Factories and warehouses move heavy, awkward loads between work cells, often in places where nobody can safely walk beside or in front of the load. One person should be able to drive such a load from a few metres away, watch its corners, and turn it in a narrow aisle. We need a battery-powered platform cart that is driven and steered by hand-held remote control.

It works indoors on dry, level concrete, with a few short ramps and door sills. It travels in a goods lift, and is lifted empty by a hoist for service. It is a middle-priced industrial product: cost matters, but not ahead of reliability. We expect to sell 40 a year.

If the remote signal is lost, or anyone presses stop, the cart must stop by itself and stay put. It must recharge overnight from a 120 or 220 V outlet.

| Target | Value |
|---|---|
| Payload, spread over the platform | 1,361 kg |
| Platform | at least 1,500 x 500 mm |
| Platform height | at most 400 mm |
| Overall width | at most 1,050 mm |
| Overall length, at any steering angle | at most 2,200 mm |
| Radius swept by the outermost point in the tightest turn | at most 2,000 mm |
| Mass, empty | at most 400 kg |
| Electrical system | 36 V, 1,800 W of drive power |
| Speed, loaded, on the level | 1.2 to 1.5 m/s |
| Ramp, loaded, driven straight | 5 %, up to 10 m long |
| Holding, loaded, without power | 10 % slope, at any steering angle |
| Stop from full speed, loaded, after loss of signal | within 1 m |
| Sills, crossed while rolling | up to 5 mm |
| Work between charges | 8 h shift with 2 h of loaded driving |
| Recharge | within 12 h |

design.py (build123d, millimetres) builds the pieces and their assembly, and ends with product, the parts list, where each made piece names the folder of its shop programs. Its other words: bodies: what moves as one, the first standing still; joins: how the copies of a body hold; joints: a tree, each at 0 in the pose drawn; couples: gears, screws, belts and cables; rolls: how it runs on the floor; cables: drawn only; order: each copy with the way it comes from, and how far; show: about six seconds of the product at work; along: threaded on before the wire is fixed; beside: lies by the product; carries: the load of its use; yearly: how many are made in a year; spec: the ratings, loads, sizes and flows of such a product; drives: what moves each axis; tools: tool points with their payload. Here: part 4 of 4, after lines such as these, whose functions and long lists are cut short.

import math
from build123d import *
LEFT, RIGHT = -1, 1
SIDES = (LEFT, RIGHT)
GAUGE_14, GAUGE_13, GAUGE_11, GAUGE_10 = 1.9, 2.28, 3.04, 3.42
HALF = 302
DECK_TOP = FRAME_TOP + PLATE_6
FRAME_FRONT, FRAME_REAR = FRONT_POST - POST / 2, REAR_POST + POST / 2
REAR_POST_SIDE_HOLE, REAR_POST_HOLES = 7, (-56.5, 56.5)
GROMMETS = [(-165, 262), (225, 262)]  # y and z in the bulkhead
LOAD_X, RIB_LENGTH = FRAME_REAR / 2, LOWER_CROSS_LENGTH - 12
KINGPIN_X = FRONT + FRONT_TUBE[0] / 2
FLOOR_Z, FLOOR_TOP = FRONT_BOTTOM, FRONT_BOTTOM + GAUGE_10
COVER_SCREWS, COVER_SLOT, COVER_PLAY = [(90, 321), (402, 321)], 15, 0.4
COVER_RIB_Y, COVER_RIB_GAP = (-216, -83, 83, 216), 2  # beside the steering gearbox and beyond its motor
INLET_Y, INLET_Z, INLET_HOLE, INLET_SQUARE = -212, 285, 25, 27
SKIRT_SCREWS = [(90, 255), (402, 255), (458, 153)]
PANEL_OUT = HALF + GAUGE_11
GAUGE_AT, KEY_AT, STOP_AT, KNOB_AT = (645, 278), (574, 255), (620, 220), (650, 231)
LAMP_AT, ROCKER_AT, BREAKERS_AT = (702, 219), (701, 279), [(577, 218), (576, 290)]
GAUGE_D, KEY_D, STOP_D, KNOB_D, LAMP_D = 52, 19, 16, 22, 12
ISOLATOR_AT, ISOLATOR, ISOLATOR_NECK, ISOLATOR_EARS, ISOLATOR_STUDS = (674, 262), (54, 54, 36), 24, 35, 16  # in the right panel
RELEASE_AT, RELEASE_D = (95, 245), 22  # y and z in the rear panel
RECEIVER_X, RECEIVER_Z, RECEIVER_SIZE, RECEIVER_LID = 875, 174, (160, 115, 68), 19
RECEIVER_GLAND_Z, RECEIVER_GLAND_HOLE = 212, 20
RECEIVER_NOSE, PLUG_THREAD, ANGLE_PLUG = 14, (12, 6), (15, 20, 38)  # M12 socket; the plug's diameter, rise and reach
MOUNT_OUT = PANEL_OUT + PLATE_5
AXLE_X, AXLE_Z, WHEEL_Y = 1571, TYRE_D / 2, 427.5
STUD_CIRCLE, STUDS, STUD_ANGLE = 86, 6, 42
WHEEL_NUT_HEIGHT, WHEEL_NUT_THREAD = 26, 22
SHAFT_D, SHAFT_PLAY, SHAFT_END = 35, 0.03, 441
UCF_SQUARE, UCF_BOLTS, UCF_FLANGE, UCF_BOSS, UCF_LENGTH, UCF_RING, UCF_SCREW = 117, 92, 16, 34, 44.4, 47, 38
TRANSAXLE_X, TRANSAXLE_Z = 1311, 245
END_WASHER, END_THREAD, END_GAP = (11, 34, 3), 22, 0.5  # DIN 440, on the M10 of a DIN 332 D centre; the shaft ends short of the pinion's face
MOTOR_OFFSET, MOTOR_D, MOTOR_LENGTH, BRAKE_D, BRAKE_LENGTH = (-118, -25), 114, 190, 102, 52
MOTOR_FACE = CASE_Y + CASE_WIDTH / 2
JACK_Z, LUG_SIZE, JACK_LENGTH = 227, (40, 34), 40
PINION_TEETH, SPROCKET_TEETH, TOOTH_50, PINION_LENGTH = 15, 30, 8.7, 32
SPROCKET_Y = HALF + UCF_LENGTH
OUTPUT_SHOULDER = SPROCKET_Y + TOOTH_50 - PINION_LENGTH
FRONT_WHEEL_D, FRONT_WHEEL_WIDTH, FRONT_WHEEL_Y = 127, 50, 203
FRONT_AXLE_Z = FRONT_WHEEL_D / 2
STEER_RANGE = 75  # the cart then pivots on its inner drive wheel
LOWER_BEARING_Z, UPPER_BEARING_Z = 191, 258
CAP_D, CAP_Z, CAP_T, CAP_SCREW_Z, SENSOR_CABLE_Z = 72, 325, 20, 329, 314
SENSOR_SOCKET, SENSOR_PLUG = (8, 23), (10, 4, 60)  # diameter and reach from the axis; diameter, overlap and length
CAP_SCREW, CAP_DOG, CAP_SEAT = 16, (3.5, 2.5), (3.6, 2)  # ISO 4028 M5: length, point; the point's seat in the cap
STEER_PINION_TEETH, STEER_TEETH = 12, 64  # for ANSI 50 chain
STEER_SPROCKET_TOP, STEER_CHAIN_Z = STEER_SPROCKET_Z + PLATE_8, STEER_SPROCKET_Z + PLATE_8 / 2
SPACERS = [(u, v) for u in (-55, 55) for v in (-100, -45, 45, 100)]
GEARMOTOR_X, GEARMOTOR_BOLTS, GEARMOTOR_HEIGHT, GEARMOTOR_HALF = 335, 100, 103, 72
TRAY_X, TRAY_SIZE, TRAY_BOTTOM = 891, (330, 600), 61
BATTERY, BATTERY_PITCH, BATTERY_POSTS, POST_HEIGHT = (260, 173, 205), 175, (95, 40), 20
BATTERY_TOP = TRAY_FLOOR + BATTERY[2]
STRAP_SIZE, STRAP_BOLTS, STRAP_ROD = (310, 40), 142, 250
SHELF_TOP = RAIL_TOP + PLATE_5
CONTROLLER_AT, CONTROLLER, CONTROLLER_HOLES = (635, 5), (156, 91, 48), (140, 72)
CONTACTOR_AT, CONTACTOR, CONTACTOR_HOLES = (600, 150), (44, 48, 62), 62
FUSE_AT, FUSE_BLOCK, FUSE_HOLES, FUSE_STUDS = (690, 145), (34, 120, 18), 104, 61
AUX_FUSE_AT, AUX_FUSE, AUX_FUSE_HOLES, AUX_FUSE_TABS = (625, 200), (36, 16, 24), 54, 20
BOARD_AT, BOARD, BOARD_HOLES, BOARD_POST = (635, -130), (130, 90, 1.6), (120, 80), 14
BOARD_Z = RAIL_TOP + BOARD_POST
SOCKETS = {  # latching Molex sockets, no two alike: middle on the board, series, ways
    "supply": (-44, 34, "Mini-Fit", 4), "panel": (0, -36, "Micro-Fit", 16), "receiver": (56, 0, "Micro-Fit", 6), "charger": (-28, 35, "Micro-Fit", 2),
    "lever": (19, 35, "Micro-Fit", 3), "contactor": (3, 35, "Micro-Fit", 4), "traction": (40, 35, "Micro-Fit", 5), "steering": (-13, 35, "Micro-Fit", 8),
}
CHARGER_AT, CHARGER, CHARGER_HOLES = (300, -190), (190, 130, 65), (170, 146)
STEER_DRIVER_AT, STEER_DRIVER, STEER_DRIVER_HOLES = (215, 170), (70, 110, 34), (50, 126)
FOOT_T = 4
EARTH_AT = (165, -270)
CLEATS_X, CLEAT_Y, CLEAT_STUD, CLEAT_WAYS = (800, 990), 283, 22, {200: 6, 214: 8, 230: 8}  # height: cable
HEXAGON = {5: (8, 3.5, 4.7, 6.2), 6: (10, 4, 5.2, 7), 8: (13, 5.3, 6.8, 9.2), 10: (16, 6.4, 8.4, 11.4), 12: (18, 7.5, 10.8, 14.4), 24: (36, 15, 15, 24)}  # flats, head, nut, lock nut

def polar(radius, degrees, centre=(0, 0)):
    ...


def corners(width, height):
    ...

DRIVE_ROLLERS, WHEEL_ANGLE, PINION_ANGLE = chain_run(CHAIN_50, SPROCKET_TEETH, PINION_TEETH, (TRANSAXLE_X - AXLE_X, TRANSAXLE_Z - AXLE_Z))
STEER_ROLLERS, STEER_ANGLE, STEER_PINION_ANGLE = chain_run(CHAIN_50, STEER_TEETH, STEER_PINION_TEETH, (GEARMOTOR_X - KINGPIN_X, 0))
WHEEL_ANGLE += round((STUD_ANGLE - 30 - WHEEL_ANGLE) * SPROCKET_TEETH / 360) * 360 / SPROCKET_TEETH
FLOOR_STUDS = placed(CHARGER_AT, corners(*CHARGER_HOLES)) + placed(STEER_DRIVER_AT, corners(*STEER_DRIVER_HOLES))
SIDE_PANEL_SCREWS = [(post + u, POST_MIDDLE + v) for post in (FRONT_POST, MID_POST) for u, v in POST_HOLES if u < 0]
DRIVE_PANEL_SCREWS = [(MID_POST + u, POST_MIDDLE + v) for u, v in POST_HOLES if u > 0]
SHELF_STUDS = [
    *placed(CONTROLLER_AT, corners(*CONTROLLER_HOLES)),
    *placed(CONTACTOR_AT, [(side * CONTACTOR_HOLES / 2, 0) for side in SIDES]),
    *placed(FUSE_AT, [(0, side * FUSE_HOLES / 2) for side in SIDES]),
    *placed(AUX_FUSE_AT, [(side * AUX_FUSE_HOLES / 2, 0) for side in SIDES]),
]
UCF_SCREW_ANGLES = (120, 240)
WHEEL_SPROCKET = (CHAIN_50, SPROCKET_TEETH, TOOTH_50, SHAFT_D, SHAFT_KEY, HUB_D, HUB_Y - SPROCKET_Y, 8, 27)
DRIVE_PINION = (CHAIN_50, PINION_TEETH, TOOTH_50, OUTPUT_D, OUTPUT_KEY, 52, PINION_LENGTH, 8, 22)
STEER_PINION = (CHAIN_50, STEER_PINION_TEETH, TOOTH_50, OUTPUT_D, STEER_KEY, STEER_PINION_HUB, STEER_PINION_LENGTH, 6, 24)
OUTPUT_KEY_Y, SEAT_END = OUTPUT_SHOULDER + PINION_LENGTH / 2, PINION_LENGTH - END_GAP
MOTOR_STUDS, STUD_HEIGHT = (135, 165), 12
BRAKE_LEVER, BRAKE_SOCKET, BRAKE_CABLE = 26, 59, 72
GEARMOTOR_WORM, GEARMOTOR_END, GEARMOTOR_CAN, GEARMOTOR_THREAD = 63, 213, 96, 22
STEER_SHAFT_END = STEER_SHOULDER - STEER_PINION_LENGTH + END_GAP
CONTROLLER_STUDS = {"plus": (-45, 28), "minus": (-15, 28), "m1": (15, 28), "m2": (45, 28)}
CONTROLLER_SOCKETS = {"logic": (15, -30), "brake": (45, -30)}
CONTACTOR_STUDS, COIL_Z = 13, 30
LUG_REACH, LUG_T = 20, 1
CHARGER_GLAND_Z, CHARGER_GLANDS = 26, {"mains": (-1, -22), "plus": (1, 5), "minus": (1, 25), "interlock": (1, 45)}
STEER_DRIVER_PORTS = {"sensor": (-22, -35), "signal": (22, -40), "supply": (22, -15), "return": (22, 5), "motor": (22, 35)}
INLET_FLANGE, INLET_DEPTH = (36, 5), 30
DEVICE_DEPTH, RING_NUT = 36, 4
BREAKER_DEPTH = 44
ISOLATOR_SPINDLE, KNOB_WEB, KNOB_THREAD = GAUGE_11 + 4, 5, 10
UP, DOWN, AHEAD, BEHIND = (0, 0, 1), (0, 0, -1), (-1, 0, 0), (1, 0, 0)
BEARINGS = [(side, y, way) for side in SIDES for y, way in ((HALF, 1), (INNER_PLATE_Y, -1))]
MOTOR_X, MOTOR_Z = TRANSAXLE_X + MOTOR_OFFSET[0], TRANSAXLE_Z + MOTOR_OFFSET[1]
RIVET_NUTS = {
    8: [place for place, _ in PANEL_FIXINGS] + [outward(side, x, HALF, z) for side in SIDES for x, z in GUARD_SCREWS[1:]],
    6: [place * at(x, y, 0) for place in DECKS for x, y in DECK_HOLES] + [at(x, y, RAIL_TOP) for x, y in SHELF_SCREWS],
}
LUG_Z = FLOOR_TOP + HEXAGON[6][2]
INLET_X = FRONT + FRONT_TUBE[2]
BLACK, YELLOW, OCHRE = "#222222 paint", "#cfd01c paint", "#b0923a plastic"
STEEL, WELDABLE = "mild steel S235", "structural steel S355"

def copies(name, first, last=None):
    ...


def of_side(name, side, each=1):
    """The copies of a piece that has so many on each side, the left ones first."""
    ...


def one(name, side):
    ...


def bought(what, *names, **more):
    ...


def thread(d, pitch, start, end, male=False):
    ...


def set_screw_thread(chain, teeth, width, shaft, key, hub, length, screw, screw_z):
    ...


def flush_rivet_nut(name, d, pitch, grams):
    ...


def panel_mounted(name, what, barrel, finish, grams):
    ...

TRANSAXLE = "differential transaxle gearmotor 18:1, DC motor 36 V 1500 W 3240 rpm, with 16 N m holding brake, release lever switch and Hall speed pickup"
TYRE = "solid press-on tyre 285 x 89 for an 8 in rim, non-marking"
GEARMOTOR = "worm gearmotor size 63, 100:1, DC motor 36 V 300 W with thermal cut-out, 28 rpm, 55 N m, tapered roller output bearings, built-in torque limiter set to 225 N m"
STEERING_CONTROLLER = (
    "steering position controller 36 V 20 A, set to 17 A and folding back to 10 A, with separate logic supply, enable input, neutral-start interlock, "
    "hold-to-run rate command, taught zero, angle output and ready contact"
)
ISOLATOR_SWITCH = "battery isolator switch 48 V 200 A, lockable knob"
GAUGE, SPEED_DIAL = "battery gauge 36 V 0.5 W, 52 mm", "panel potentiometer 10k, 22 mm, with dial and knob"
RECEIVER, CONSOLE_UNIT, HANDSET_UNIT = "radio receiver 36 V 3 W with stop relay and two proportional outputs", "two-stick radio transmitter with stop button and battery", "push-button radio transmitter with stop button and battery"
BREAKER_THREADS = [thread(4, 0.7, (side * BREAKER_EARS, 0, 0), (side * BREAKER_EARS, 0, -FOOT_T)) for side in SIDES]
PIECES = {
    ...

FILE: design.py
    **bought("STUD M5x16", "Floor stud", "Shelf stud"),
    **flush_rivet_nut("Large rivet nut", 8, 1.25, 6),
    **flush_rivet_nut("Small rivet nut", 6, 1, 4),
    **bought(f"ROD M8x{STRAP_ROD}", "Strap rod"),
    **bought(f"ISO4017 M8x{JACK_LENGTH}", "Jack bolt"),
    **bought("ISO4017 M10x25", "Gearmotor bolt"),
    **bought("ISO4026 M8x10", "Sprocket screw", "Hub screw", "Pinion screw"),
    **bought("ISO4026 M6x8", "Steering pinion screw"),
    **bought("cup-point set screw M8x1 x 6, as sold with a UC207", "Insert screw", material="alloy steel 42CrMo4", finish="blackened steel", grams=2,
             threads=[thread(8, 1, (0, 0, 0), (0, 0, -6), male=True)]),
    **bought("dog-point set screw ISO 4028 M5x16", "Cap screw", material="alloy steel 42CrMo4", finish="blackened steel", grams=2,
             threads=[thread(5, 0.8, (0, 0, 0), (0, 0, CAP_DOG[1] - CAP_SCREW), male=True)]),
    **bought("closed flange wheel nut M10, 26 long", "Wheel nut", material="bolt steel 23MnB4", finish="zinc steel", grams=34, threads=[thread(10, 1.5, (0, 0, 0), (0, 0, WHEEL_NUT_THREAD))]),
    **bought("ISO7040 M12", "Bearing nut", "Axle nut", "Stop nut"),
    **bought("ISO7040 M10", "Transaxle nut", "Spacer nut"),
    **bought("ISO7040 M8", "Standoff nut", "Strap nut", "Tray nut"),
    **bought("ISO7040 M6", "Receiver plate nut", "Earth nut", "Cleat nut"),
    **bought("ISO7040 M5", "Receiver nut", "Floor nut", "Shelf nut"),
    **bought("ISO4032 M6", "Earth base nut"),
    **bought("ISO4032 M8", "Jack nut", "Curb nut"),
    **bought("nylon-insert nut DIN 985 M24x1.5", "Kingpin nut", material="steel C45", finish="zinc steel", grams=88, threads=[thread(24, 1.5, (0, 0, 0), (0, 0, HEXAGON[24][2]))]),
    **bought("shim ring DIN 988 35x45x2", "Hub shim", material="steel DC01", finish="zinc steel", grams=10),
    **bought("ORING 67x3", "Cap O-ring", material="rubber NBR"),
    **bought("hardened washer ASTM F436M M24, 26x50x4", "Kingpin washer", material="steel C45", finish="zinc steel", grams=45),
    **bought("ISO7089 M10", "Wheel washer", "Transaxle washer", "Spacer washer", "Gearmotor washer"),
    **bought("large washer DIN 440 11x34x3", "Shaft end washer", material=STEEL, finish="zinc steel", grams=19),
    **bought("ISO7089 M8", "Panel washer", "Stay washer"),
    **bought("STANDOFF M3x14", "Board standoff"),
    **bought("MAGNET 6x3, diametrically magnetised, NdFeB N35H", "Sensor magnet", finish="chrome", grams=0.6),
    **bought("BEARING 6204", "Wheel bearing outer ring", "Wheel bearing inner ring"),
    **bought("parallel key DIN 6885 A 10x8x70", "Wheel key", material="steel C45", finish="steel", grams=42),
    **bought("parallel key DIN 6885 A 8x7x28", "Pinion key", material="steel C45", finish="steel", grams=12),
    **bought("parallel key DIN 6885 A 8x7x36", "Steering key", material="steel C45", finish="steel", grams=15),
    **bought("circlip DIN 471 35x1.5", "Circlip", material="spring steel", finish="zinc steel", grams=4, flexible=True),

    **bought("flange bearing UCF207, sealed", "Flange bearing", material="cast iron", finish="#2d4f7c paint", grams=1150),
    **bought("flange bearing UCF207, sealed", "Bearing insert", material="bearing steel 100Cr6", finish="steel", grams=300,
             threads=[thread(8, 1, (*polar(UCF_RING / 2, a), UCF_SCREW), (*polar(SHAFT_D / 2, a), UCF_SCREW)) for a in UCF_SCREW_ANGLES]),
    **bought("tapered roller bearing 32010", "Kingpin bearing cup", material="bearing steel 100Cr6", finish="steel", grams=130),
    **bought("tapered roller bearing 32010", "Kingpin bearing cone", material="bearing steel 100Cr6", finish="steel", grams=240),
    **bought("tapered roller bearing 32008", "Upper bearing cup", material="bearing steel 100Cr6", finish="steel", grams=100),
    **bought("tapered roller bearing 32008", "Upper bearing cone", material="bearing steel 100Cr6", finish="steel", grams=180),
    **bought("rotary shaft seal 60x80x8", "Kingpin seal", material="rubber NBR", finish="black rubber", grams=26),
    **bought(TYRE, "Tyre", material="rubber NR", finish="#2b2b2b rubber", grams=2700),
    **bought(TYRE, "Tyre band", material=STEEL, finish="#2b2b2b paint", grams=1080),
    **bought("ribbed tube plug 38 x 83", "Axle tube plug", material="LDPE", finish="black plastic", grams=14),
    **bought("ribbed tube plug 51 x 51", "Rear tube plug", material="LDPE", finish="black plastic", grams=12),
    **bought("heavy-duty cast nylon wheel 127 x 50, 900 kg", "Front wheel", material="PA6", finish="#1f1f1f plastic", grams=580),
    **bought("sprocket ANSI 50, 30 teeth, hardened, bore 35", "Wheel sprocket", material="steel C45", finish="blackened steel", grams=1550, threads=set_screw_thread(*WHEEL_SPROCKET)),
    **bought("sprocket ANSI 50, 15 teeth, hardened, bore 25", "Drive pinion", material="steel C45", finish="blackened steel", grams=540, threads=set_screw_thread(*DRIVE_PINION)),
    **bought("sprocket ANSI 50, 12 teeth, hardened, bore 25", "Steering pinion", material="steel C45", finish="blackened steel", grams=380, threads=set_screw_thread(*STEER_PINION)),
    **bought(f"roller chain ANSI 50, {len(DRIVE_ROLLERS)} links", "Drive chain", finish="steel", grams=950),
    **bought(f"roller chain ANSI 50, {len(STEER_ROLLERS)} links", "Steering chain", finish="steel", grams=1250),
    **bought(TRANSAXLE, "Transaxle", finish="aluminium", grams=9000),
    **bought(TRANSAXLE, "Traction motor", finish="black paint", grams=8800),
    **bought(TRANSAXLE, "Motor brake", finish="zinc steel", grams=2300),
    **bought(TRANSAXLE, "Transaxle shaft", finish="steel", grams=1400,
             threads=[thread(10, 1.5, (0, 0, OUTPUT_SHOULDER + SEAT_END), (0, 0, OUTPUT_SHOULDER + SEAT_END - END_THREAD))]),
    **panel_mounted("Brake release", "spring-return brake release knob with Bowden cable, 22 mm", RELEASE_D, "#a02828 plastic", 160),
    **bought(GEARMOTOR, "Steering gearmotor", finish="#5a6a7a paint", grams=8800,
             threads=[thread(10, 1.5, (x, y, 0), (x, y, GEARMOTOR_THREAD)) for x, y in corners(GEARMOTOR_BOLTS, GEARMOTOR_BOLTS)]),
    **bought(GEARMOTOR, "Steering shaft", finish="steel", grams=1100,
             threads=[thread(10, 1.5, (0, 0, STEER_SHAFT_END), (0, 0, STEER_SHAFT_END + END_THREAD))]),

    **bought("sealed lead-acid battery 12 V 85 Ah, BCI group 24", "Battery", finish="#55595e plastic", grams=24000),
    **bought("self-adhesive EPDM foam tape 20 x 5", "Outer packing", "Middle packing", finish="black rubber", material="foam", grams=8),
    **bought("traction motor controller 36 V 110 A with brake output, contactor driver with weld check, and neutral-start interlock", "Traction controller", finish="#23364f plastic", grams=650),
    **bought(STEERING_CONTROLLER, "Steering controller", finish="#23364f plastic", grams=280),
    **bought("DC contactor 125 A, coil 36 V 13 W, with auxiliary contact", "Contactor", finish="black plastic", grams=370),
    **bought(ISOLATOR_SWITCH, "Isolator", finish="black plastic", grams=260,
             threads=[thread(4, 0.7, (0, 0, ISOLATOR_SPINDLE), (0, 0, ISOLATOR_SPINDLE - KNOB_THREAD)), *[thread(5, 0.8, (s * ISOLATOR_EARS, 0, 0), (s * ISOLATOR_EARS, 0, -2 * FOOT_T)) for s in SIDES]]),
    **bought(ISOLATOR_SWITCH, "Isolator knob", finish="#a02828 plastic", grams=20),
    **bought("ANL fuse 100 A in its holder", "Main fuse", finish="black plastic", grams=130),
    **bought("blade fuse 58 V 20 A in its holder", "Auxiliary fuse", finish="black plastic", grams=25),
    **bought("ring terminal M6 for 1.5 mm2", "Earth lug", material="copper", finish="zinc steel", grams=2),
    **bought("terminal boot for an M8 post", "Terminal boot", material="rubber EPDM", finish="black rubber", grams=6),
    **bought("snap-in cleat for three cables", "Cable cleat", material="PA6", finish="black plastic", grams=20),
    **bought("cable bush 10 in a 14 hole", "Sensor cable bush", material="rubber NBR", finish="black rubber", grams=2),
    **bought("keyed push-on plug M8, 3 poles, moulded on its lead", "Sensor plug", finish="black plastic", grams=7),
    **bought("keyed angled plug M12, 8 poles, moulded on its lead", "Receiver plug", finish="black plastic", grams=18, threads=[thread(PLUG_THREAD[0], 1, (0, 0, -PLUG_THREAD[1]), (0, 0, 0))]),
    **bought("on-board battery charger 36 V 12 A, 120/220 V input fused T6.3 A, with drive interlock", "Charger", finish="aluminium", grams=1900),
    **bought("flanged mains inlet, 3 pins 10 A, with cap, cable boot and brass M3 inserts", "Charge inlet", finish="black plastic", grams=35,
             threads=[thread(3, 0.5, (x, y, 0), (x, y, -INLET_FLANGE[1])) for x, y in corners(INLET_SQUARE, INLET_SQUARE)]),
    **bought("absolute Hall angle sensor 5 V, 360 degrees, for a diametral magnet 0.5 to 3 from its face", "Angle sensor", finish="black plastic", grams=30),
    **bought("cable grommet 30 in a 38 hole", "Grommet", material="rubber EPDM", finish="black rubber", grams=9),
    **panel_mounted("Battery gauge", GAUGE, GAUGE_D, "black plastic", 70),
    **bought(GAUGE, "Gauge face", finish="#d0d3d6 plastic", grams=3),
    **panel_mounted("Key switch", "key switch 36 V 4 A, off, on and sprung start, 19 mm", KEY_D, "chrome", 45),
    **panel_mounted("Stop button", "latching stop button 36 V 3 A, normally closed, 16 mm", STOP_D, "#555555 plastic", 20),
    **panel_mounted("Speed dial", SPEED_DIAL, KNOB_D, "#6a6a6a plastic", 30),
    **bought(SPEED_DIAL, "Speed knob", finish="black plastic", grams=6),
    **panel_mounted("Run lamp", "LED panel indicator 36 V 0.4 W, 12 mm", LAMP_D, "#2a2a2a plastic", 8),
    **bought("snap-in rocker switch 36 V 6 A, 25 x 22", "Range switch", material="PA6", finish="black plastic", grams=12),
    **bought("push-to-reset circuit breaker 10 A", "Steering breaker", finish="black plastic", grams=35, threads=BREAKER_THREADS),
    **bought("push-to-reset circuit breaker 2 A", "Control breaker", finish="black plastic", grams=35, threads=BREAKER_THREADS),
    **bought(RECEIVER, "Receiver", finish=OCHRE, grams=620,
             threads=[thread(PLUG_THREAD[0], 1, *[(0, RECEIVER_GLAND_Z - RECEIVER_Z, z - RECEIVER_NOSE) for z in (PLUG_THREAD[1] + 1, 0)], male=True)]),
    **bought(RECEIVER, "Receiver lid", finish=OCHRE, grams=130),
    **bought(CONSOLE_UNIT, "Console", finish=OCHRE, grams=800),
    **bought(CONSOLE_UNIT, "Console rail", finish=OCHRE, grams=140),
    **bought(CONSOLE_UNIT, "Joystick", finish="#2b2b2b rubber", grams=60),
    **bought(CONSOLE_UNIT, "Console toggle", finish="black rubber", grams=6),
    **bought(CONSOLE_UNIT, "Console stop button", finish="#a02828 plastic", grams=10),
    **bought(HANDSET_UNIT, "Handset", finish=OCHRE, grams=380),
    **bought(HANDSET_UNIT, "Handset keypad", finish="#2b2b2b rubber", grams=20),
    **bought(HANDSET_UNIT, "Handset stop button", finish="#a02828 plastic", grams=8),
    **bought("table dock for the transmitters' spare pack", "Battery dock", finish="#222222 plastic", grams=120),
}

NAME = {LEFT: "left", RIGHT: "right"}
WHEEL_PIECES = {"Wheel shaft": 1, "Bearing insert": 2, "Insert screw": 4, "Circlip": 2, "Wheel key": 1, "Wheel sprocket": 1, "Sprocket screw": 1, "Wheel hub": 1, "Hub screw": 1,
                "Wheel stud": STUDS, "Hub shim": 1, "Wheel disc": 1, "Wheel rim": 1, "Tyre": 1, "Tyre band": 1, "Wheel washer": STUDS, "Wheel nut": STUDS}
AXLE_PIECES = {"Axle plate": 1, "Axle beam": 1, "Fork leg": 2, "Bolt keeper": 2, "Axle hub": 1, "Kingpin": 1, "Steering sprocket": 1,
               "Sprocket spacer": len(SPACERS), "Spacer washer": 2 * len(SPACERS), "Spacer bolt": len(SPACERS), "Spacer nut": len(SPACERS),
               "Stop screw": 1, "Stop nut": 1, "Wheel bearing inner ring": 4, "Axle bush": 4, "Axle bolt": 2, "Axle nut": 2, "Kingpin bearing cone": 1, "Upper bearing cone": 1,
               "Kingpin washer": 1, "Kingpin nut": 1, "Magnet holder": 1, "Sensor magnet": 1}

BODIES = {
    "frame": ["Rail-1"],
    **{f"{NAME[s]} wheel": [copy for name, each in WHEEL_PIECES.items() for copy in of_side(name, s, each)] for s in SIDES},
    **{f"{NAME[s]} output": [one(name, s) for name in ("Transaxle shaft", "Pinion key", "Drive pinion", "Pinion screw", "Shaft end washer", "Shaft end screw")] for s in SIDES},
    "steering axle": [copy for name, count in AXLE_PIECES.items() for copy in copies(name, 1, count)],
    "steering output": ["Steering shaft-1", "Steering key-1", "Steering pinion-1", "Steering pinion screw-1", "Shaft end washer-3", "Shaft end screw-3"],
    "speed knob": ["Speed knob-1"],
    **{f"{NAME[s]} front wheel": [one("Front wheel", s), *of_side("Wheel bearing outer ring", s, 2)] for s in SIDES},
}


CHEEK = {LEFT: "Left cheek-1", RIGHT: "Right cheek-1"}


def joined(kind, first, *others):
    return [[first, other, kind] for other in others]


def welds_of_side(s):
    """MIG fillet welds. The fork legs are set off the axle bushes, and the disc and rim on a mandrel."""
    front_post, mid_post = (f"Post-{k + (s == RIGHT)}" for k in (1, 3))
    rear_post, caps = one("Rear post", s), [f"Post cap-{k + (s == RIGHT)}" for k in (1, 3, 5)]
    return [
        *joined("weld", one("Rail", s), *copies("Lower cross tube", 1, 3), "Axle cross tube-1", front_post, mid_post, one("Transaxle seat", s), "Battery tray-1", "Bulkhead-1"),
        *joined("weld", front_post, caps[0], "Cross tube-1", one("Top rail", s), "Bulkhead-1"),
        *joined("weld", mid_post, caps[1], "Cross tube-2", one("Top rail", s), "Lower cross tube-3", one("Post lug", s)),
        *joined("weld", rear_post, caps[2], "Cross tube-3", "Rear cross tube-1"),
        *joined("weld", one("Outer bearing plate", s), "Axle cross tube-1", "Rear cross tube-1", rear_post, "Deck bearer-1"),
        *joined("weld", one("Bearer lug", s), one("Outer bearing plate", s), "Deck bearer-1"),
        *joined("weld", one("Inner bearing plate", s), "Axle cross tube-1", "Rear cross tube-1"),
        *joined("weld", one("Transaxle seat", s), one("Jack lug", s)),
        *joined("weld", CHEEK[s], "Bulkhead-1", "Front floor-1", "Front beam-1"),
        *joined("weld", one("Floor rib", s), "Front floor-1", "Bulkhead-1", "Front beam-1"),
        *joined("weld", one("Steering stop", s), "Front beam-1"),
        *joined("weld", one("Fork leg", s), "Axle plate-1", "Axle beam-1"),
        *joined("weld", one("Bolt keeper", s), "Axle plate-1"),
        *joined("weld", one("Guard rim", s), one("Guard face", s)),
        *joined("weld", one("Wheel rim", s), one("Wheel disc", s)),
    ]


def rivet_nut_holders():
    """What each rivet nut is set in, in the order of RIVET_NUTS."""
    post = lambda k, s: f"Post-{k + (s == RIGHT)}"
    sides = [name for s in SIDES for name in [post(1, s)] * 2 + [post(3, s)] * 4 + [CHEEK[s]] * len(SKIRT_SCREWS)]
    cover = [CHEEK[s] for s in SIDES for _ in COVER_SCREWS]
    rear = [one("Rear post", s) for s in SIDES for _ in REAR_POST_HOLES]
    deck = [f"Cross tube-{k}" for k in (2, 1, 2, 3) for _ in SIDES]
    shelf = [f"Lower cross tube-{k}" for k in (1, 2) for _ in SIDES]
    return {"Large rivet nut": sides + cover + rear + ["Front beam-1"] * 2 + rear, "Small rivet nut": deck + shelf}


PACKING = ("Outer packing-1", "Middle packing-1", "Outer packing-2")
COVER_RIBS = copies("Cover rib", 1, len(COVER_RIB_Y))

JOINS = [
    *welds_of_side(LEFT), *welds_of_side(RIGHT),
    *joined("weld", "Front beam-1", "Kingpin housing-1", "Nose stay-1", "Front floor-1"),
    *joined("weld", "Front floor-1", "Bulkhead-1", *copies("Jack lug", 3, 4)),
    *joined("weld", "Front cover-1", "Cover bar-1", *COVER_RIBS),
    *joined("weld", "Cover bar-1", *COVER_RIBS),
    *joined("weld", "Battery tray-1", "Battery curb-1"),
    *joined("weld", "Deck panel-1", "Deck rib-1"),
    *joined("weld", "Axle plate-1", "Axle beam-1", "Axle hub-1"),
    *joined("weld", "Axle beam-1", "Axle hub-1"),
    *joined("press", "Axle hub-1", "Kingpin-1"),
    *joined("press", "Kingpin housing-1", "Kingpin bearing cup-1", "Upper bearing cup-1", "Kingpin seal-1"),
    *joined("press", "Axle cross tube-1", *copies("Axle tube plug", 1, 2)),
    *joined("press", "Rear cross tube-1", *copies("Rear tube plug", 1, 2)),
    *joined("weld", one("Rail", RIGHT), *copies("Cleat stud", 1, 2)),  # drawn-arc studs
    *[[holder, f"{name}-{k}", "crimp"] for name, holders in rivet_nut_holders().items() for k, holder in enumerate(holders, 1)],
    *joined("press", "Electrics shelf-1", *copies("Board standoff", 1, 4), *copies("Shelf stud", 1, len(SHELF_STUDS))),
    *joined("press", "Front floor-1", "Earth stud-1", *copies("Floor stud", 1, len(FLOOR_STUDS))),
    *joined("press", "Kingpin housing-1", "Sensor cable bush-1"),
    *joined("press", "Angle sensor-1", "Sensor plug-1"),
    *joined("press", "Isolator-1", *copies("Terminal boot", 7, 8)),
    *[join for k in (1, 2, 3) for join in joined("press", f"Battery-{k}", *copies("Terminal boot", 2 * k - 1, 2 * k))],
    *[join for s in SIDES for join in joined("press", one("Wheel hub", s), *of_side("Wheel stud", s, STUDS))],
    *[join for s in SIDES for join in joined("press", one("Front wheel", s), *of_side("Wheel bearing outer ring", s, 2)) + joined("press", one("Wheel rim", s), one("Tyre band", s))],
    *[join for s in SIDES for join in joined("snap", one("Wheel shaft", s), *of_side("Circlip", s, 2))],
    *joined("snap", "Control panel-1", "Range switch-1"),
    *joined("snap", "Bulkhead-1", *copies("Grommet", 1, 2)),
    *joined("glue", "Magnet holder-1", "Kingpin-1", "Sensor magnet-1"),
    *[[f"Battery-{k}", tape, "glue"] for k, tape in enumerate(PACKING, 1)],
]


def hinge(body, on, place, axis, **more):
    return {"name": body, "type": "hinge", "on": on, "moves": body, "at": list(place), "axis": list(axis), **more}


JOINTS = [
    *[hinge(f"{NAME[s]} wheel", "frame", (AXLE_X, s * WHEEL_Y, AXLE_Z), (0, -1, 0)) for s in SIDES],
    *[hinge(f"{NAME[s]} output", "frame", (TRANSAXLE_X, s * SPROCKET_Y, TRANSAXLE_Z), (0, -1, 0)) for s in SIDES],
    hinge("steering axle", "frame", (KINGPIN_X, 0, LOWER_BEARING_Z), UP, range=[-STEER_RANGE, STEER_RANGE]),
    hinge("speed knob", "frame", (KNOB_AT[0], -PANEL_OUT, KNOB_AT[1]), (0, 1, 0), range=[-150, 150]),
    hinge("steering output", "frame", (GEARMOTOR_X, 0, STEER_CHAIN_Z), UP),
    *[hinge(f"{NAME[s]} front wheel", "steering axle", (KINGPIN_X, s * FRONT_WHEEL_Y, FRONT_AXLE_Z), (0, -1, 0)) for s in SIDES],
]


def put(pieces, way=None, travel=None):
    step = {"put": [pieces] if isinstance(pieces, str) else pieces}
    return {**step, "from": list(way), "travel": travel} if way else step


def group(name, *steps):
    return {"group": name, "steps": list(steps)}


def panel_screws(first, count, way):
    return [put(copies(name, first, first + count - 1), way, 30) for name in ("Panel washer", "Panel screw")]


SIDE_SCREWS = len(SIDE_PANEL_SCREWS + DRIVE_PANEL_SCREWS + SKIRT_SCREWS)
OUT = {s: (0, s, 0) for s in SIDES}

WELD_FRAME = [
    put("Axle cross tube-1"),
    put(copies("Rail", 1, 2), AHEAD, 20),
    put(copies("Lower cross tube", 1, 3), UP, 60),
    put(copies("Inner bearing plate", 1, 2), BEHIND, 20),
    put(copies("Outer bearing plate", 1, 2), BEHIND, 60),
    put("Rear cross tube-1", BEHIND, 20),
    put(copies("Transaxle seat", 1, 2), UP, 80),
    put(copies("Jack lug", 1, 2), UP, 30),
    group("tray", put("Battery tray-1"), put("Battery curb-1", UP, 50)),
    put("@tray", DOWN, 30),
    put(copies("Post", 1, 4), UP, 30),
    put(copies("Rear post", 1, 2), BEHIND, 60),
    put(copies("Post cap", 1, 6), UP, 30),
    put(copies("Cross tube", 1, 3) + ["Deck bearer-1"], UP, 60),
    put(copies("Top rail", 1, 2), UP, 60),
    put(copies("Post lug", 1, 2), BEHIND, 20), {"put": copies("Bearer lug", 1, 2), "path": [[-45, 0, 0], [0, 0, 60]]},
    put("Bulkhead-1", AHEAD, 30),
    group("front beam", put("Front beam-1"), put("Kingpin housing-1", DOWN, 130), put(["Nose stay-1", *copies("Steering stop", 1, 2)], DOWN, 30)),
    put(list(CHEEK.values()), AHEAD, 30),
    group(
        "floor",
        put("Front floor-1"), put(copies("Floor rib", 1, 2), DOWN, 20), put(copies("Jack lug", 3, 4), UP, 30),
        put(["Earth stud-1", *copies("Floor stud", 1, len(FLOOR_STUDS))], DOWN, 25),
    ),
    put("@floor", UP, 120),
    put("@front beam", UP, 180),
    put(copies("Cleat stud", 1, 2), UP, 20),
]


def rivet_nut_steps(name, places):
    """After the frame is drilled and coated, face by face."""
    faces = {}
    for k, place in enumerate(places, 1):
        faces.setdefault(tuple(round(v) for v in place.z_axis.direction), []).append(f"{name}-{k}")
    return [put(nuts, way, 25) for way, nuts in faces.items()]


SET_RIVET_NUTS = rivet_nut_steps("Large rivet nut", RIVET_NUTS[8]) + rivet_nut_steps("Small rivet nut", RIVET_NUTS[6])


def front_wheel_steps(s):
    inner, outer = ([*pair] for pair in zip(*(of_side(f"Wheel bearing {ring} ring", s, 2) for ring in ("outer", "inner"))))
    bushes = of_side("Axle bush", s, 2)
    return [
        group(f"{NAME[s]} front wheel", put(one("Front wheel", s)), put(inner, OUT[-s], 20), put(outer, OUT[s], 20), put(bushes[0], OUT[-s], 35), put(bushes[1], OUT[s], 35)),
        put(f"@{NAME[s]} front wheel", DOWN, 100),
        put(one("Axle bolt", s), OUT[s], 100),
        put(one("Axle nut", s), OUT[-s], 20),
    ]


def end_screw_steps(k, way):
    return [put(f"Shaft end washer-{k}", way, 10), put(f"Shaft end screw-{k}", way, 30)]


def jack_steps(k, way):
    return [group(f"jack {k}", put(f"Jack bolt-{k}"), put(f"Jack nut-{k}", [-v for v in way], JACK_LENGTH)), put(f"@jack {k}", way, 30)]


def spacer_set(name, first=1):
    return copies(name, first, first + len(SPACERS) - 1)


FIT_STEERING = [
    group(
        "steering axle",
        put("Axle plate-1"), put("Axle beam-1", DOWN, 100), put(copies("Fork leg", 1, 2), DOWN, 100), put("Axle hub-1", UP, 80),
        *[put(one("Bolt keeper", s), OUT[s], 20) for s in SIDES],
        put("Kingpin-1", DOWN, 250),
        put(spacer_set("Sprocket spacer"), UP, 180), put("Steering sprocket-1", UP, 130),
        put(spacer_set("Spacer washer"), UP, 20), put(spacer_set("Spacer bolt"), UP, 120),
        put(spacer_set("Spacer washer", len(SPACERS) + 1), DOWN, 90), put(spacer_set("Spacer nut"), DOWN, 90),
        put("Stop screw-1", UP, 30), put("Stop nut-1", DOWN, 25),
        put("Magnet holder-1", UP, 15), put("Sensor magnet-1", UP, 10),
        *front_wheel_steps(LEFT), *front_wheel_steps(RIGHT),
    ),
    put(["Kingpin bearing cup-1", "Kingpin bearing cone-1"], DOWN, 40),
    put("Kingpin seal-1", DOWN, 20),
    put(["Upper bearing cup-1", "Upper bearing cone-1"], UP, 100),
    put("@steering axle", DOWN, 250),
    put("Kingpin washer-1", UP, 80), put("Kingpin nut-1", UP, 80),
    group("sensor", put("Sensor cap-1"), put("Cap O-ring-1", UP, 15), put("Angle sensor-1", DOWN, 20), put(copies("Sensor screw", 1, 2), DOWN, 20)),
    put("@sensor", UP, 50),
    put("Cap screw-1", BEHIND, 40), put("Sensor cable bush-1", BEHIND, 40), put("Sensor plug-1", BEHIND, 70),
    put(["Steering gearmotor-1", "Steering shaft-1"], UP, 160),
    put(copies("Gearmotor washer", 1, 4), DOWN, 30), put(copies("Gearmotor bolt", 1, 4), DOWN, 30),
    put("Steering key-1", (*polar(1, STEER_PINION_ANGLE), 0), 15),
    put("Steering pinion-1", DOWN, 50), *end_screw_steps(3, DOWN),
    put("Steering pinion screw-1", (*polar(1, STEER_PINION_ANGLE), 0), 20),
    {"put": ["Steering chain-1"], "in_place": "wound"},
    *jack_steps(3, AHEAD), *jack_steps(4, AHEAD),
]


def spoke(angle):
    x, z = polar(1, angle)
    return x, 0, z


def shaft_steps(s):
    steps = []
    for k, (side, _, way) in enumerate(BEARINGS):
        if side == s:
            bolts_in = [[0, 65 * s * way, 0], [0, 0, 280]] if way < 0 else [[0, 50 * s, 0]]
            steps += [put([f"Flange bearing-{k + 1}", f"Bearing insert-{k + 1}"], OUT[s * way], 50),
                      {"put": copies("Bearing bolt", 4 * k + 1, 4 * k + 4), "path": bolts_in}, put(copies("Bearing nut", 4 * k + 1, 4 * k + 4), OUT[-s * way], 25)]
    steps += [put(one("Wheel shaft", s), OUT[s], 240), put(of_side("Circlip", s, 2)[0], OUT[-s], 15)]
    for k, (side, _, way) in enumerate(BEARINGS):
        if side == s:
            steps += [put(f"Insert screw-{2 * k + n + 1}", spoke(WHEEL_ANGLE - s * way * angle), 15) for n, angle in enumerate(UCF_SCREW_ANGLES)]
    return steps


def drive_steps(s):
    first, standoffs = 1 + SIDE_SCREWS * (s == RIGHT), of_side("Guard standoff", s, 3)
    return [
        group(f"{NAME[s]} drive panel", put(one("Drive panel", s)), put(standoffs[0], OUT[s], 30), put(one("Standoff nut", s), OUT[-s], 30)),
        put(f"@{NAME[s]} drive panel", OUT[s], 150),
        *panel_screws(first + len(SIDE_PANEL_SCREWS), len(DRIVE_PANEL_SCREWS), OUT[s]),
        put(standoffs[1:], OUT[s], 30),
        put(one("Wheel key", s), spoke(WHEEL_ANGLE), 15), put(one("Wheel sprocket", s), OUT[s], 110), put(one("Sprocket screw", s), spoke(WHEEL_ANGLE), 20),
        put(one("Pinion key", s), spoke(PINION_ANGLE), 15), put(one("Drive pinion", s), OUT[s], 50),
        *end_screw_steps(1 + (s == RIGHT), OUT[s]), put(one("Pinion screw", s), spoke(PINION_ANGLE), 20),
        {"put": [one("Drive chain", s)], "in_place": "wound"},
        group(f"{NAME[s]} hub", put(one("Wheel hub", s)), put(of_side("Wheel stud", s, STUDS), OUT[-s], 50)),
        put(f"@{NAME[s]} hub", OUT[s], 70), put(one("Hub shim", s), OUT[s], 20), put(of_side("Circlip", s, 2)[1], OUT[s], 20), put(one("Hub screw", s), spoke(WHEEL_ANGLE), 20),
        group(f"{NAME[s]} guard", put(one("Guard face", s)), put(one("Guard rim", s), OUT[-s], 20)),
        put(f"@{NAME[s]} guard", OUT[s], 150), put(of_side("Guard screw", s, 3), OUT[s], 20),
        group(f"{NAME[s]} wheel", put(one("Wheel rim", s)), put(one("Wheel disc", s), OUT[s], 60), put([one("Tyre", s), one("Tyre band", s)], OUT[s], 100)),
        put(f"@{NAME[s]} wheel", OUT[s], 90), put(of_side("Wheel washer", s, STUDS), OUT[s], 50), put(of_side("Wheel nut", s, STUDS), OUT[s], 50),
    ]


FIT_DRIVE = [
    *[put([one("Axle tube plug", s), one("Rear tube plug", s)], OUT[s], 20) for s in SIDES],
    *shaft_steps(LEFT), *shaft_steps(RIGHT),
    put(["Transaxle-1", "Traction motor-1", "Motor brake-1", *copies("Transaxle shaft", 1, 2)], UP, 200),
    put(copies("Transaxle bolt", 1, 4), UP, 60), put(copies("Transaxle washer", 1, 4), DOWN, 30), put(copies("Transaxle nut", 1, 4), DOWN, 30),
    *jack_steps(1, BEHIND), *jack_steps(2, BEHIND),
    put(copies("Rear top rail", 1, 2), UP, 50), put(copies("Rail screw", 1, 8), UP, 60),
    group("rear panel", put("Rear panel-1"), put("Brake release-1", BEHIND, 50), put("Brake release nut-1", AHEAD, 50)),
    put("@rear panel", BEHIND, 50), *panel_screws(2 * SIDE_SCREWS + 5, 4, BEHIND),
    *drive_steps(LEFT), *drive_steps(RIGHT),
]

FIT_ELECTRICS = [
    put("Charge inlet-1", BEHIND, 140), put(copies("Inlet screw", 1, 4), AHEAD, 20),
    put(["Charger-1", "Steering controller-1"], UP, 110), put(copies("Floor nut", 1, len(FLOOR_STUDS)), UP, 110),
    put("Earth base nut-1", UP, 30), put("Earth lug-1", UP, 30), put("Earth nut-1", UP, 30),
    put(copies("Cable cleat", 1, 2), UP, 25), put(copies("Cleat nut", 1, 2), UP, 25),
    put(copies("Grommet", 1, 2), AHEAD, 20),
    group(
        "shelf",
        put("Electrics shelf-1"), put(copies("Board standoff", 1, 4) + copies("Shelf stud", 1, len(SHELF_STUDS)), DOWN, 20),
        put(["Traction controller-1", "Contactor-1", "Main fuse-1", "Auxiliary fuse-1"], UP, 20), put(copies("Shelf nut", 1, len(SHELF_STUDS)), UP, 80),
        put("Interface board-1", UP, 20), put(copies("Board screw", 1, 4), UP, 20),
    ),
    put("@shelf", UP, 180), put(copies("Shelf screw", 1, 4), UP, 180),
    group(
        "controls",
        put("Control panel-1"),
        put(["Battery gauge-1", "Gauge face-1"], OUT[LEFT], 50), put(["Speed dial-1", "Speed knob-1"], OUT[LEFT], 50),
        put(["Key switch-1", "Stop button-1", "Run lamp-1", "Range switch-1"], OUT[LEFT], 50),
        put(["Gauge nut-1", "Key switch nut-1", "Stop button nut-1", "Speed dial nut-1", "Run lamp nut-1"], OUT[RIGHT], 50),
        put(["Steering breaker-1", "Control breaker-1"], OUT[RIGHT], 50), put(copies("Breaker screw", 1, 4), OUT[LEFT], 20),
        put("Receiver plate-1", OUT[LEFT], 20), put(copies("Receiver plate screw", 1, 4), OUT[LEFT], 20), put(copies("Receiver plate nut", 1, 4), OUT[RIGHT], 20),
        put(["Receiver-1", "Receiver lid-1"], OUT[LEFT], 30), put(copies("Receiver screw", 1, 2), OUT[LEFT], 80), put(copies("Receiver nut", 1, 2), OUT[RIGHT], 20),
        put("Receiver plug-1", OUT[RIGHT], 20),
    ),
    put("@controls", OUT[LEFT], 60), *panel_screws(1, len(SIDE_PANEL_SCREWS), OUT[LEFT]),
    group(
        "isolator",
        put("Isolator-1"), put("Side panel-1", OUT[RIGHT], 20), put(copies("Isolator screw", 1, 2), OUT[RIGHT], 20),
        put("Isolator knob-1", OUT[RIGHT], 20), put("Knob screw-1", OUT[RIGHT], 30), put(copies("Terminal boot", 7, 8), OUT[LEFT], 40),
    ),
    put("@isolator", OUT[RIGHT], 80), *panel_screws(SIDE_SCREWS + 1, len(SIDE_PANEL_SCREWS), OUT[RIGHT]),
    put(copies("Strap rod", 1, 4), UP, 300), put(copies("Tray nut", 1, 4), DOWN, 20), put(copies("Curb nut", 1, 4), UP, 290),
    *[step for k, tape in enumerate(PACKING, 1) for step in (group(f"battery {k}", put(f"Battery-{k}"), put(tape, DOWN, 25)), put(f"@battery {k}", UP, 300))],
    put(copies("Battery strap", 1, 2), UP, 90), put(copies("Strap nut", 1, 4), UP, 80), put(copies("Terminal boot", 1, 6), UP, 40),
]

FIT_COVERS = [
    put("Nose-1", AHEAD, 210), *panel_screws(2 * SIDE_SCREWS + 9, 2, AHEAD), put("Stay washer-1", AHEAD, 20), put("Stay screw-1", AHEAD, 20),
    *[step for s in SIDES for step in (put(one("Skirt", s), OUT[s], 30), *panel_screws(1 + SIDE_SCREWS * (1 + (s == RIGHT)) - len(SKIRT_SCREWS), len(SKIRT_SCREWS), OUT[s]))],
    group("front cover", put("Front cover-1"), put("Cover bar-1", DOWN, 60), put(COVER_RIBS, DOWN, 60)),
    put("@front cover", UP, 60), *panel_screws(2 * SIDE_SCREWS + 1, 2, OUT[LEFT]), *panel_screws(2 * SIDE_SCREWS + 3, 2, OUT[RIGHT]),
    group("front deck", put("Deck panel-1"), put("Deck rib-1", DOWN, 20)),
    put("@front deck", UP, 60), put("Deck panel-2", UP, 30), put(copies("Deck screw", 1, 8), UP, 35),
]

CONSOLE_COPIES = ["Console-1", "Console rail-1", *copies("Joystick", 1, 2), *copies("Console toggle", 1, 2), "Console stop button-1"]
HANDSET_COPIES = ["Handset-1", "Handset keypad-1", "Handset stop button-1"]
LAY_BESIDE = [put("Battery dock-1", UP, 50), put(HANDSET_COPIES, UP, 50), put(CONSOLE_COPIES, UP, 50)]


def cable(d, colour, *way):
    """A cable on the frame along straight runs, with each corner rounded to four diameters where there is room."""
    points = [Vector(p) for p in way]
    through = [(points[0], points[1] - points[0])]
    for k in range(1, len(points) - 1):
        before, after = points[k] - points[k - 1], points[k + 1] - points[k]
        room = min(before.length * (0.95 if k == 1 else 0.48), after.length * (0.95 if k == len(points) - 2 else 0.48))
        back = min(4 * d * max(math.tan(math.radians(before.get_angle(after)) / 2), 0.3), room)
        through += [(points[k] - before.normalized() * back, before), (points[k] + after.normalized() * back, after)]
    through.append((points[-1], points[-1] - points[-2]))
    return {"d": d, "finish": f"{colour} rubber", "through": [["frame", [round(v, 2) for v in p], [round(v, 4) for v in w.normalized()]] for p, w in through]}


def rising(terminal, z):
    """From a terminal straight up to a height."""
    return terminal, (*terminal[:2], z)


def falling(z, terminal):
    return rising(terminal, z)[::-1]


def terminals(centre, places, z):
    return {name: (centre[0] + place[0], centre[1] + place[1], z) for name, place in places.items()}


def battery_post(k, pole):
    """Post of battery k (-1, 0, 1 from the left); pole 1 is plus."""
    turn = 1 if k else -1
    return TRAY_X - pole * turn * BATTERY_POSTS[0], k * BATTERY_PITCH + turn * BATTERY_POSTS[1], BATTERY_TOP + POST_HEIGHT


def from_panel(place, depth=DEVICE_DEPTH, beside=0, run=30):
    x, y, z = place[0] + beside, depth - PANEL_OUT, place[1]
    return (x, y, z), (x, y + run, z)


def panel_lead(place, beside, height):
    """From a control to its ways in the panel's one plug."""
    x, y, z = SOCKET["panel"]
    return cable(4, "grey", *from_panel(place), *falling(height, (x + beside, y, z)))


LINE, LOAD = -1, 1  # the steering breaker's tabs


def from_breaker(k, pole):
    return from_panel(BREAKERS_AT[k], GAUGE_11 + BREAKER_DEPTH, 7 * pole)


def through_grommet(k, beside, above, rear=540):
    """Forward through the bulkhead."""
    y, z = GROMMETS[k][0] + beside, GROMMETS[k][1] + above
    return (rear, y, z), (455, y, z)


def from_charger(gland, run=25):
    end, y = CHARGER_GLANDS[gland]
    return [(CHARGER_AT[0] + end * (CHARGER[0] / 2 + 10 + out), CHARGER_AT[1] + y, FLOOR_TOP + CHARGER_GLAND_Z) for out in (0, run)]


def past_batteries(way):
    """Rearward through the cleats on the right rail, by their way 0, 1 or 2 from below, and in round the middle post."""
    z = list(CLEAT_WAYS)[way]
    return (755, CLEAT_Y, z), (1030, CLEAT_Y, z), (1078, 222, z + 12)


TRACTION = terminals(CONTROLLER_AT, {**CONTROLLER_STUDS, **CONTROLLER_SOCKETS}, SHELF_TOP + CONTROLLER[2] + STUD_HEIGHT)
SWITCHED = terminals(CONTACTOR_AT, {"in": (0, CONTACTOR_STUDS), "out": (0, -CONTACTOR_STUDS)}, SHELF_TOP + CONTACTOR[2] + STUD_HEIGHT)
FUSED = terminals(FUSE_AT, {"in": (0, FUSE_STUDS / 2), "out": (0, -FUSE_STUDS / 2)}, SHELF_TOP + FUSE_BLOCK[2] + STUD_HEIGHT)
AUXILIARY = terminals(AUX_FUSE_AT, {"in": (AUX_FUSE_TABS / 2, 0), "out": (-AUX_FUSE_TABS / 2, 0)}, SHELF_TOP + AUX_FUSE[2] + STUD_HEIGHT)
EARTH = [(EARTH_AT[0], EARTH_AT[1] + LUG_REACH + out, LUG_Z + 2.5) for out in (16, 0)]
STEERING = terminals(STEER_DRIVER_AT, STEER_DRIVER_PORTS, FLOOR_TOP + STEER_DRIVER[2] + 8)
SOCKET = terminals(BOARD_AT, SOCKETS, BOARD_Z + BOARD[2])
COIL = (CONTACTOR_AT[0], CONTACTOR_AT[1] - CONTACTOR[1] / 2 - 8, SHELF_TOP + COIL_Z)
MOTOR_LUGS = [[(MOTOR_X - out, MOTOR_FACE + y, MOTOR_Z + MOTOR_D / 2 + STUD_HEIGHT - 3) for out in (70, 3)] for y in MOTOR_STUDS]
BRAKE_PLUG = [(MOTOR_X - BRAKE_SOCKET - out, MOTOR_FACE + MOTOR_LENGTH + BRAKE_LEVER, MOTOR_Z) for out in (22, 0)]
GEARMOTOR_PLUG = [(GEARMOTOR_X + GEARMOTOR_WORM, GEARMOTOR_END + out, FLOOR_TOP + GEARMOTOR_HEIGHT / 2) for out in (45, 0)]
RECEIVER_PLUG = [(RECEIVER_X - ANGLE_PLUG[2] - out, RECEIVER_NOSE - MOUNT_OUT + ANGLE_PLUG[1] - 4, RECEIVER_GLAND_Z) for out in (0, 95)]
ISOLATED = {name: [(ISOLATOR_AT[0] + side * ISOLATOR_STUDS, y, ISOLATOR_AT[1]) for y in (HALF - ISOLATOR[2] - POST_HEIGHT, turn)] for name, side, turn in (("in", -1, 195), ("out", 1, FUSED["in"][1]))}
RELEASE_CABLE = [(MOTOR_X, y, MOTOR_Z - BRAKE_CABLE) for y in (MOTOR_FACE + MOTOR_LENGTH, RELEASE_AT[0])]
UNDER_RIB = [(x, -BATTERY_PITCH / 2, 290) for x in (LOAD_X + 46, LOAD_X - 56)]

# Supply rails
#   Pack, 36 V: three 12 V 85 Ah batteries in series, through the isolator in the right panel and the 100 A slow fuse; 16 mm2 (d 8), 59 A rated and 130 A for seconds.
#   With the isolator off, only studs under boots are live.
#   Drive, 36 V: from the contactor to the traction controller (110 A), and through the 10 A breaker to the steering controller; 2.5 mm2 (d 4).
#   Control, 36 V: from the 20 A auxiliary fuse through the 2 A breaker to the interface board, 0.6 A; 1 mm2 (d 3). 6.2 V for the speed limits is made on the board.
#   Charge: 120/220 V in three cores from the inlet to the charger, which gives 12 A through the auxiliary and main fuses into the pack.
#   Earth: from the inlet's earth pin to a stud of its own on the front floor, on bare steel. The pack is isolated from the frame.
# Loads and inputs
#   Traction motor, 49 A rated and 110 A peak: controller M1 and M2. Brake, 0.9 A, and speed pickup: the controller's brake socket, five cores;
#   two more, from the release lever's switch, run on from that plug to the board.
#   Steering motor, 10 A rated and 17 A peak: steering controller, two cores; a stall meets the fold-back, then the motor's own cut-out.
#   Steering controller, seven cores to the board: logic supply from the key, return, command, angle, enable, and the two of its ready contact.
#   The stick sets the axle's rate: it turns only while the stick is held, and stays put when that is let go or the cart is started.
#   Angle sensor: the steering controller's sensor port, three cores. Zero is taught midway between the two end stops, so the diametral magnet may lie at any angle.
#   Stop chain: key switch, stop button, the receiver's stop relay, the charger's interlock, the brake lever's switch and the steering's ready contact lie in series
#   with the board's start relay, which feeds the contactor's coil (0.36 A), the run lamp and the traction controller's enable input. Any of them cuts both drives
#   and lets the brake close; the relay then stays out until the key is turned to start, and nothing drives until both sticks have been in neutral.
#   The ready contact opens, until the key is turned off, if the steering loses its logic supply or its sensor, or, while enabled, its power (the breaker)
#   or its motor (the cut-out), or if the axle is 5 degrees off its set angle (a stall, or the limiter slipping).
#   Precharge: 270 ohm from the start relay to the drive rail, at the steering breaker's line tab; into a dead short it takes 5.2 W of its 7.
#   The traction controller switches the coil's return: it closes the contactor once the rail is up, and won't start if the rail was up already (a welded contact).
#   Only the contactor's auxiliary contact, in the coil's four-core lead, enables the steering, so nothing draws on the rail while it charges.
#   Speed in turns: the steering controller reports the angle to the board, which halves the speed limit beyond 25 degrees and leaves a fifth beyond 50,
#   or when the signal is lost. The nose stays under 1.7 m/s, and the load under 0.15 g.
#   Receiver, six cores. Key (four cores), speed dial (three), stop button, gauge, lamp and range switch (two each) share one plug. No two plugs on the board are alike.
#   The fuses and the board's two speed trimmers lie under the front deck panel, which lifts off after four screws.
CABLES = [
    cable(8, "red", *rising(battery_post(1, 1), 328), (*ISOLATED["in"][1][:2], 328), *ISOLATED["in"][::-1]),
    cable(8, "red", *ISOLATED["out"], FUSED["in"]),
    cable(8, "black", *rising(battery_post(1, -1), 318), *falling(318, battery_post(0, 1))),
    cable(8, "black", *rising(battery_post(0, -1), 318), *falling(318, battery_post(-1, 1))),
    cable(8, "black", *rising(battery_post(-1, -1), 324), (935, -100, 324), *UNDER_RIB, (735, -50, 312), *falling(312, TRACTION["minus"])),
    cable(8, "red", *rising(FUSED["out"], 296), *falling(296, SWITCHED["in"])),
    cable(8, "red", *rising(SWITCHED["out"], 296), *falling(296, TRACTION["plus"])),
    cable(8, "blue", *rising(TRACTION["m1"], 304), (710, 80, 304), (710, 215, 304), *past_batteries(2), *MOTOR_LUGS[1]),
    cable(8, "blue", *rising(TRACTION["m2"], 288), (724, 70, 288), (724, 215, 288), *past_batteries(1), *MOTOR_LUGS[0]),
    cable(6, "grey", *rising(TRACTION["brake"], 270), (733, -25, 270), (733, 30, min(CLEAT_WAYS)), (733, 240, min(CLEAT_WAYS)), *past_batteries(0), *BRAKE_PLUG),
    cable(4, "grey", *rising(TRACTION["brake"], 262), *falling(262, SOCKET["lever"])),
    cable(5, "black", *RELEASE_CABLE, (1330, RELEASE_AT[0], 165), (1500, *RELEASE_AT), (FRAME_REAR + GAUGE_14 - DEVICE_DEPTH, *RELEASE_AT)),  # Bowden cable

    cable(4, "red", *rising(FUSED["out"], 250), *falling(250, AUXILIARY["in"])),
    cable(3, "red", *rising(AUXILIARY["out"], 277), (702, 80, 277), (702, -170, 277), *from_breaker(1, 1)[::-1]),
    cable(3, "red", *from_breaker(1, -1), *falling(262, SOCKET["supply"])),
    cable(3, "orange", *from_breaker(0, LINE), (572, -190, 244), *falling(244, SOCKET["supply"])),  # precharge
    cable(3, "black", *rising(TRACTION["minus"], 256), *falling(250, SOCKET["supply"])),
    cable(5, "grey", *rising(SOCKET["contactor"], 252), (635, -55, 252), (635, 70, 252), (COIL[0], 80, COIL[2]), COIL),
    cable(5, "grey", *rising(SOCKET["traction"], 268), *falling(268, TRACTION["logic"])),
    cable(6, "grey", *RECEIVER_PLUG, (728, -200, 240), *falling(240, SOCKET["receiver"])),
    panel_lead(KEY_AT, -10, KEY_AT[1]), panel_lead(STOP_AT, -6, 232), panel_lead(GAUGE_AT, -2, 266),
    panel_lead(KNOB_AT, 2, 240), panel_lead(ROCKER_AT, 6, 255), panel_lead(LAMP_AT, 10, 230),

    cable(4, "red", *rising(SWITCHED["out"], 276), (562, 100, 276), (562, -170, 240), *from_breaker(0, LINE)[::-1]),
    cable(4, "red", *from_breaker(0, LOAD), (546, -185, 250), (546, 120, 250), *through_grommet(1, -6, -4, 546), (320, 219, 258), (280, 170, 298), *falling(298, STEERING["supply"])),
    cable(4, "black", *rising(TRACTION["minus"], 264), (554, 70, 264), *through_grommet(1, 6, -4, 554), (320, 231, 258), (280, 190, 298), *falling(298, STEERING["return"])),
    cable(6, "grey", *rising(SOCKET["steering"], 284), (545, -40, 284), *through_grommet(1, 0, 6, 545), (330, 225, 268), (275, 150, 312), *falling(312, STEERING["signal"])),
    cable(6, "black", *rising(STEERING["motor"], 303), (300, 258, 303), *GEARMOTOR_PLUG),
    cable(4, "grey", (KINGPIN_X + SENSOR_SOCKET[1] + SENSOR_PLUG[2], 0, SENSOR_CABLE_Z), (180, 0, SENSOR_CABLE_Z), (205, 45, 300), *falling(300, STEERING["sensor"])),

    cable(8, "black", (INLET_X + INLET_DEPTH, INLET_Y, INLET_Z), (135, INLET_Y, INLET_Z), *from_charger("mains")[::-1]),
    cable(3, "green", (INLET_X + INLET_DEPTH, INLET_Y - 7, INLET_Z), (140, INLET_Y - 7, INLET_Z), *EARTH),
    cable(4, "red", *from_charger("plus"), *through_grommet(0, -7, 3)[::-1], (600, -130, 314), *falling(314, AUXILIARY["out"])),
    cable(4, "black", *from_charger("minus"), *through_grommet(0, 0, 6)[::-1], (585, -110, 300), *falling(300, TRACTION["minus"])),
    cable(4, "grey", *from_charger("interlock"), *through_grommet(0, 7, -3)[::-1], *falling(268, SOCKET["charger"])),
]

PAYLOAD_KG = 1361

product = {
    "name": "Remote-steer powered platform cart",
    "yearly": 40,
    "pieces": PIECES,
    "bodies": BODIES,
    "joins": JOINS,
    "joints": JOINTS,
    "couples": [
        *[{"follows": f"{NAME[s]} output", "drive": f"{NAME[s]} wheel", "between": [one("Drive pinion", s), one("Wheel sprocket", s)], "belt": one("Drive chain", s), "ratio": SPROCKET_TEETH / PINION_TEETH} for s in SIDES],
        {"follows": "steering output", "drive": "steering axle", "between": ["Steering pinion-1", "Steering sprocket-1"], "belt": "Steering chain-1", "ratio": STEER_TEETH / STEER_PINION_TEETH},
    ],
    # Traction: 4.42 N m x 18 x 2 x 0.9 gives 1,000 N at the tyres, against 680 N to roll 1,721 kg at 2 % and gain 0.2 m/s2; 90 rpm is 1.34 m/s.
    # At full lock under full load it creeps on 800 to 1,200 N of the peak's 2,170.
    # The brake's 4,040 N hold a 24 % slope straight and 12 % at full lock, and stop the loaded cart at 0.24 g.
    # One motor and one 16 N m brake serve both wheels through the differential; each wheel is listed with its half
    # Steering: 55 N m x 64 / 12 x 0.95, against 115 N m at a standstill under full load; the peak is the controller's 17 A.
    # The worm holds 1,200 N m, or 5.9 kN at one wheel: a 12.7 sill with the whole front load on that wheel, or a 6 sill struck at full speed.
    # The chain then pulls 7.4 kN of the 21.8 that it breaks at. A harder blow slips the limiter, and the ready contact stops the cart.
    # The controller ends the range, 2 degrees short of the end stops.
    "drives": [
        *[{"joint": f"{NAME[s]} wheel", "by": ["Transaxle-1", one("Transaxle shaft", s)], "rated": 71, "peak": 155, "speed": 540, "brake": True, "with": f"{NAME[-s]} wheel"} for s in SIDES],
        {"joint": "steering axle", "by": ["Steering gearmotor-1", "Steering shaft-1"], "rated": 278, "peak": 470, "speed": 31},
    ],
    "rolls": {"along": list(AHEAD), "wheels": [*[[f"{NAME[s]} wheel", one("Tyre", s)] for s in SIDES], *[[f"{NAME[s]} front wheel", one("Front wheel", s)] for s in SIDES]]},
    "tools": [{"on": "Deck panel-1", "at": [LOAD_X, 0, DECK_TOP], "payload_kg": PAYLOAD_KG}],
    "carries": [{"on": ["Front cover-1", *copies("Deck panel", 1, 2)], "newtons": round(PAYLOAD_KG * 9.81)}],
    "beside": CONSOLE_COPIES + HANDSET_COPIES + ["Battery dock-1"],
    "cables": CABLES,
    "order": WELD_FRAME + SET_RIVET_NUTS + FIT_STEERING + FIT_DRIVE + FIT_ELECTRICS + FIT_COVERS + LAY_BESIDE,
    "show": [
        {"move": {"roll": 700}, "seconds": 1.6},
        {"move": {"steering axle": 70}, "seconds": 1.1},
        {"move": {"steering axle": -70}, "seconds": 1.6},
        {"move": {"steering axle": 0}, "seconds": 1},
        {"move": {"roll": 0}, "seconds": 1.6},
    ],
    "spec": {"grams": 360000, "volts": 36, "watts": 1800},
}
